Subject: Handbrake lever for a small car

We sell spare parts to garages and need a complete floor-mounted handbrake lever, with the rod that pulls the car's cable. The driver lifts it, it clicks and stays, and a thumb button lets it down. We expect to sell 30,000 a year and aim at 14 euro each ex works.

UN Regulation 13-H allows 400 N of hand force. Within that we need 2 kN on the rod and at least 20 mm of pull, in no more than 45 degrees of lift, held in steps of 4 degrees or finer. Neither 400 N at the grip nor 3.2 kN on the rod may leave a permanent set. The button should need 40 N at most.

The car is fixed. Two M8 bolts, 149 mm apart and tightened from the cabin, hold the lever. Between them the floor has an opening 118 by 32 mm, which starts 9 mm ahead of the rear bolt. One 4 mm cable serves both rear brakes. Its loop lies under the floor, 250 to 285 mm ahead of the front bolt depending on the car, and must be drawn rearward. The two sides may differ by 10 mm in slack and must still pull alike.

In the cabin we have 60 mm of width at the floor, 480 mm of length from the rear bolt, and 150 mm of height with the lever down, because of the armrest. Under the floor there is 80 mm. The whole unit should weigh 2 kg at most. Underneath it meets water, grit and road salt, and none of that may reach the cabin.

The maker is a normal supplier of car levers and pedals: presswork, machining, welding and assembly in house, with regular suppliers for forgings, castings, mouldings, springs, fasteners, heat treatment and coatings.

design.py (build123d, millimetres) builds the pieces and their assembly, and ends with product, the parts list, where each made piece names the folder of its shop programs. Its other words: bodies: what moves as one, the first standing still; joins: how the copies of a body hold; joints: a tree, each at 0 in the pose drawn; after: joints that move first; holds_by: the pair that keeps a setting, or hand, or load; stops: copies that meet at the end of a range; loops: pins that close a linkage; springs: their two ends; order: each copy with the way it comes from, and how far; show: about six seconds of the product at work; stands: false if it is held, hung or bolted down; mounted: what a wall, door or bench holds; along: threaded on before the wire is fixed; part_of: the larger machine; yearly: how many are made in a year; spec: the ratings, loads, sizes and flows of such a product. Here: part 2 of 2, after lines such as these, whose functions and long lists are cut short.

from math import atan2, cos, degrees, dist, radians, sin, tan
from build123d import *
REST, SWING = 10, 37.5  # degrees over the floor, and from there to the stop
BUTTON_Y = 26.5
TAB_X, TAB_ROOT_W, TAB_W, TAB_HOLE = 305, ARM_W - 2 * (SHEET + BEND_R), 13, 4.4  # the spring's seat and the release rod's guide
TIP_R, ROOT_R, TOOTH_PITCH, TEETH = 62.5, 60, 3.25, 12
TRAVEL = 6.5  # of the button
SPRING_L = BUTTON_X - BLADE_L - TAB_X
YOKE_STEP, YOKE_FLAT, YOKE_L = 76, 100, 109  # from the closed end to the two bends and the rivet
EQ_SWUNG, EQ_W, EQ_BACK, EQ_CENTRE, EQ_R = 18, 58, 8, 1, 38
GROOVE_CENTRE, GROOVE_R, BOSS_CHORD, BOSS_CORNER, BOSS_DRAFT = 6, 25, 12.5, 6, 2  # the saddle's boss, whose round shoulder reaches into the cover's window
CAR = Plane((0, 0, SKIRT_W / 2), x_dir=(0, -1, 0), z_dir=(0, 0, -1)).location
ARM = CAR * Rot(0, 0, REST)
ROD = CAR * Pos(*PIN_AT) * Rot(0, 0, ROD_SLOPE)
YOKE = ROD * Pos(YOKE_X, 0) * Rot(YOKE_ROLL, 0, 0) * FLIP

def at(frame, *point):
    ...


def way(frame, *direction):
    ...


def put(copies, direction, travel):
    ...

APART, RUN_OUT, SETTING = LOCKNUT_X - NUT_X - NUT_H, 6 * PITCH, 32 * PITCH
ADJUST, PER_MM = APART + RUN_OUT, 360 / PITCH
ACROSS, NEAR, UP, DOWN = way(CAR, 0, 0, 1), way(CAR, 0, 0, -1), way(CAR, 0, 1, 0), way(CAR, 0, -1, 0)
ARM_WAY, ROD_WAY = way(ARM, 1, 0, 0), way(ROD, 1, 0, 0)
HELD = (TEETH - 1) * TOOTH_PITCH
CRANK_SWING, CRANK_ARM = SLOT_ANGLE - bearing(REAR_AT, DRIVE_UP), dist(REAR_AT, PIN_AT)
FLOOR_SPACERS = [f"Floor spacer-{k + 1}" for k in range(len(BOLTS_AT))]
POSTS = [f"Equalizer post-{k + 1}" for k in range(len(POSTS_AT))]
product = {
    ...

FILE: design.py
    "stops": [
        {"joint": "lift", "at": 0, "between": ["Drive pin-1", "Sector-1"]},
        {"joint": "lift", "at": SWING, "between": ["Lever arm-1", "Stop rivet-1"]},
        {"joint": "button", "at": 0, "between": ["Pawl-1", "Sector-1"]},
        {"joint": "button", "at": TRAVEL, "between": ["Button-1", "Lever arm-1"]},
    ],
    "springs": [{"copy": "Button spring-1", "from": ["lever", at(ARM, TAB_X, BUTTON_Y)], "to": ["button", at(ARM, TAB_X + SPRING_L, BUTTON_Y)]}],

    "spec": {
        "work": [{"drive": "lift", "by": "arm", "out": "crank", "travel": CRANK_SWING, "newtons": 2000 * CRANK_ARM}],  # 2 kN on the rod
        "loads": [{"joint": "lift", "newtons": 400}, {"on": "Yoke rivet-1", "newtons": 3200, "way": ROD_WAY, "at": at(YOKE, YOKE_L, 0)}],
        "mates": [["Pull rod-1", "M8"]],
    },
    "order": [  # all of it at the factory
        {"group": "unit", "steps": [
            {"put": ["Backing plate-1"]},
            put(", ".join(FLOOR_SPACERS), UP, 15),
            put("Base plate-1", UP, 15),
            put("Near side plate-1, Far side plate-1", UP, 30),
            {"group": "lever", "steps": [
                {"put": ["Lever arm-1"]},
                put("Pivot bush-1", NEAR, 15), put("Pivot bush-2", ACROSS, 15),
                {"group": "latch", "steps": [{"put": ["Pawl-1"]}, put("Release rod-1", NEAR, 15)]},
                {"put": ["@latch"], "path": [way(ARM, -47, 0, 0), way(ARM, 0, -55, 0)]},
                put("Pawl spacer-1, Pawl spacer-2", way(ARM, 0, -1, 0), 30),
                put("Lever rivet-1", NEAR, 30),
                put("Button spring-1", ARM_WAY, 50),
                # With no sector under the pawl, the rod is drawn 10 mm out and the button screwed on clear of the cheeks; it is then held in, keyed, for the ratchet
                put("Button-1", ARM_WAY, 40),
                {"group": "ratchet", "steps": [  # greased, and stacked on short slave pins that the drive pin and the rivets push out
                    {"put": ["Sector-1"]},
                    put("Crank bush-1", NEAR, 25),
                    put("Crank-1", NEAR, 15), put("Crank-2", ACROSS, 15),
                    put("Pivot spacer-1, Slide block-1", NEAR, 15),
                    put("Pivot spacer-2, Slide block-2", ACROSS, 15)]},
                {"put": ["@ratchet"], "path": [way(ARM, -5, -2, 0), way(ARM, 0, -60, 0)]},
                put("Drive pin-1", NEAR, 30)]},
            put("@lever", UP, 110),
            put("Sector spacer-1, Sector spacer-2", way(CAR, 1, 0, 0), 50),  # under the arm, one each side of the sector, before any rivet draws the plates in
            put("Bracket rivet-1, Bracket rivet-2, Stop rivet-1", NEAR, 45),  # these bring the sector in line, so that nothing is loose on the pivot
            put("Pivot washer-1", NEAR, 15),
            put("Pivot rivet-1", NEAR, 45),
            put("Grip-1", ARM_WAY, 150),  # over the button
            put("Pull rod-1", DOWN, 30),
            put("Rod pin-1", NEAR, 25),
            put("Pin clip-1", way(CAR, -1, 0, 0), 20),
            {"put": ["Boot-1"], "along": "Pull rod-1", "from": DOWN, "travel": 45}]},  # over a sleeve on the thread; the seated lip is seen between the plates
        {"put": ["Yoke-1"]},
        {"group": "equalizer", "steps": [{"put": ["Equalizer saddle-1"]}, *[put(copies, way(YOKE, 0, 0, 1), 15) for copies in (", ".join(POSTS), "Equalizer cover-1")]]},
        put("@equalizer", ROD_WAY, 30),
        put("Yoke rivet-1", way(YOKE, 0, 0, 1), 25),
        # The yoke stays in its nest, where collar and nuts lie in line in pockets; the rod is fed in, and friction wheels run the nuts onto it
        *[put(copy, way(YOKE, 0, 1, 0), 25) for copy in ("Seat collar-1", "Adjusting nut-1", "Locknut-1")],
        put("@unit", way(ROD, -1, 0, 0), 110),
    ],
    "show": [
        {"move": {"nut": SETTING * PER_MM, "yoke.slide": SETTING, "lift": 0, "button": 0}, "seconds": 1},
        {"move": {"locknut": (SETTING - APART) * PER_MM, "equalizer.turn": 180 - EQ_SWUNG, "lift": 0, "button": 0}, "seconds": 0.7},
        {"move": {"equalizer.slide": GROOVE_CENTRE, "lift": 0, "button": 0}, "seconds": 0.2},
        *[{"move": {"lift": k * TOOTH_PITCH + past, "button": rise}, "seconds": seconds, "steady": True}  # the pawl clicks over each tooth
          for k in range(1, TEETH) for past, rise, seconds in ((0.35, 2.7, 0.15), (0.55, 0.5, 0.05))],
        {"move": {"lift": HELD, "button": 0}, "seconds": 0.6},
        {"move": {"lift": HELD + 1.2, "button": 1.4}, "seconds": 0.2},
        {"move": {"lift": HELD + 1.2, "button": TRAVEL}, "seconds": 0.3},
        {"move": {"lift": 0, "button": TRAVEL}, "seconds": 1},
        {"move": {"lift": 0, "button": 0}, "seconds": 0.3},
    ],
}
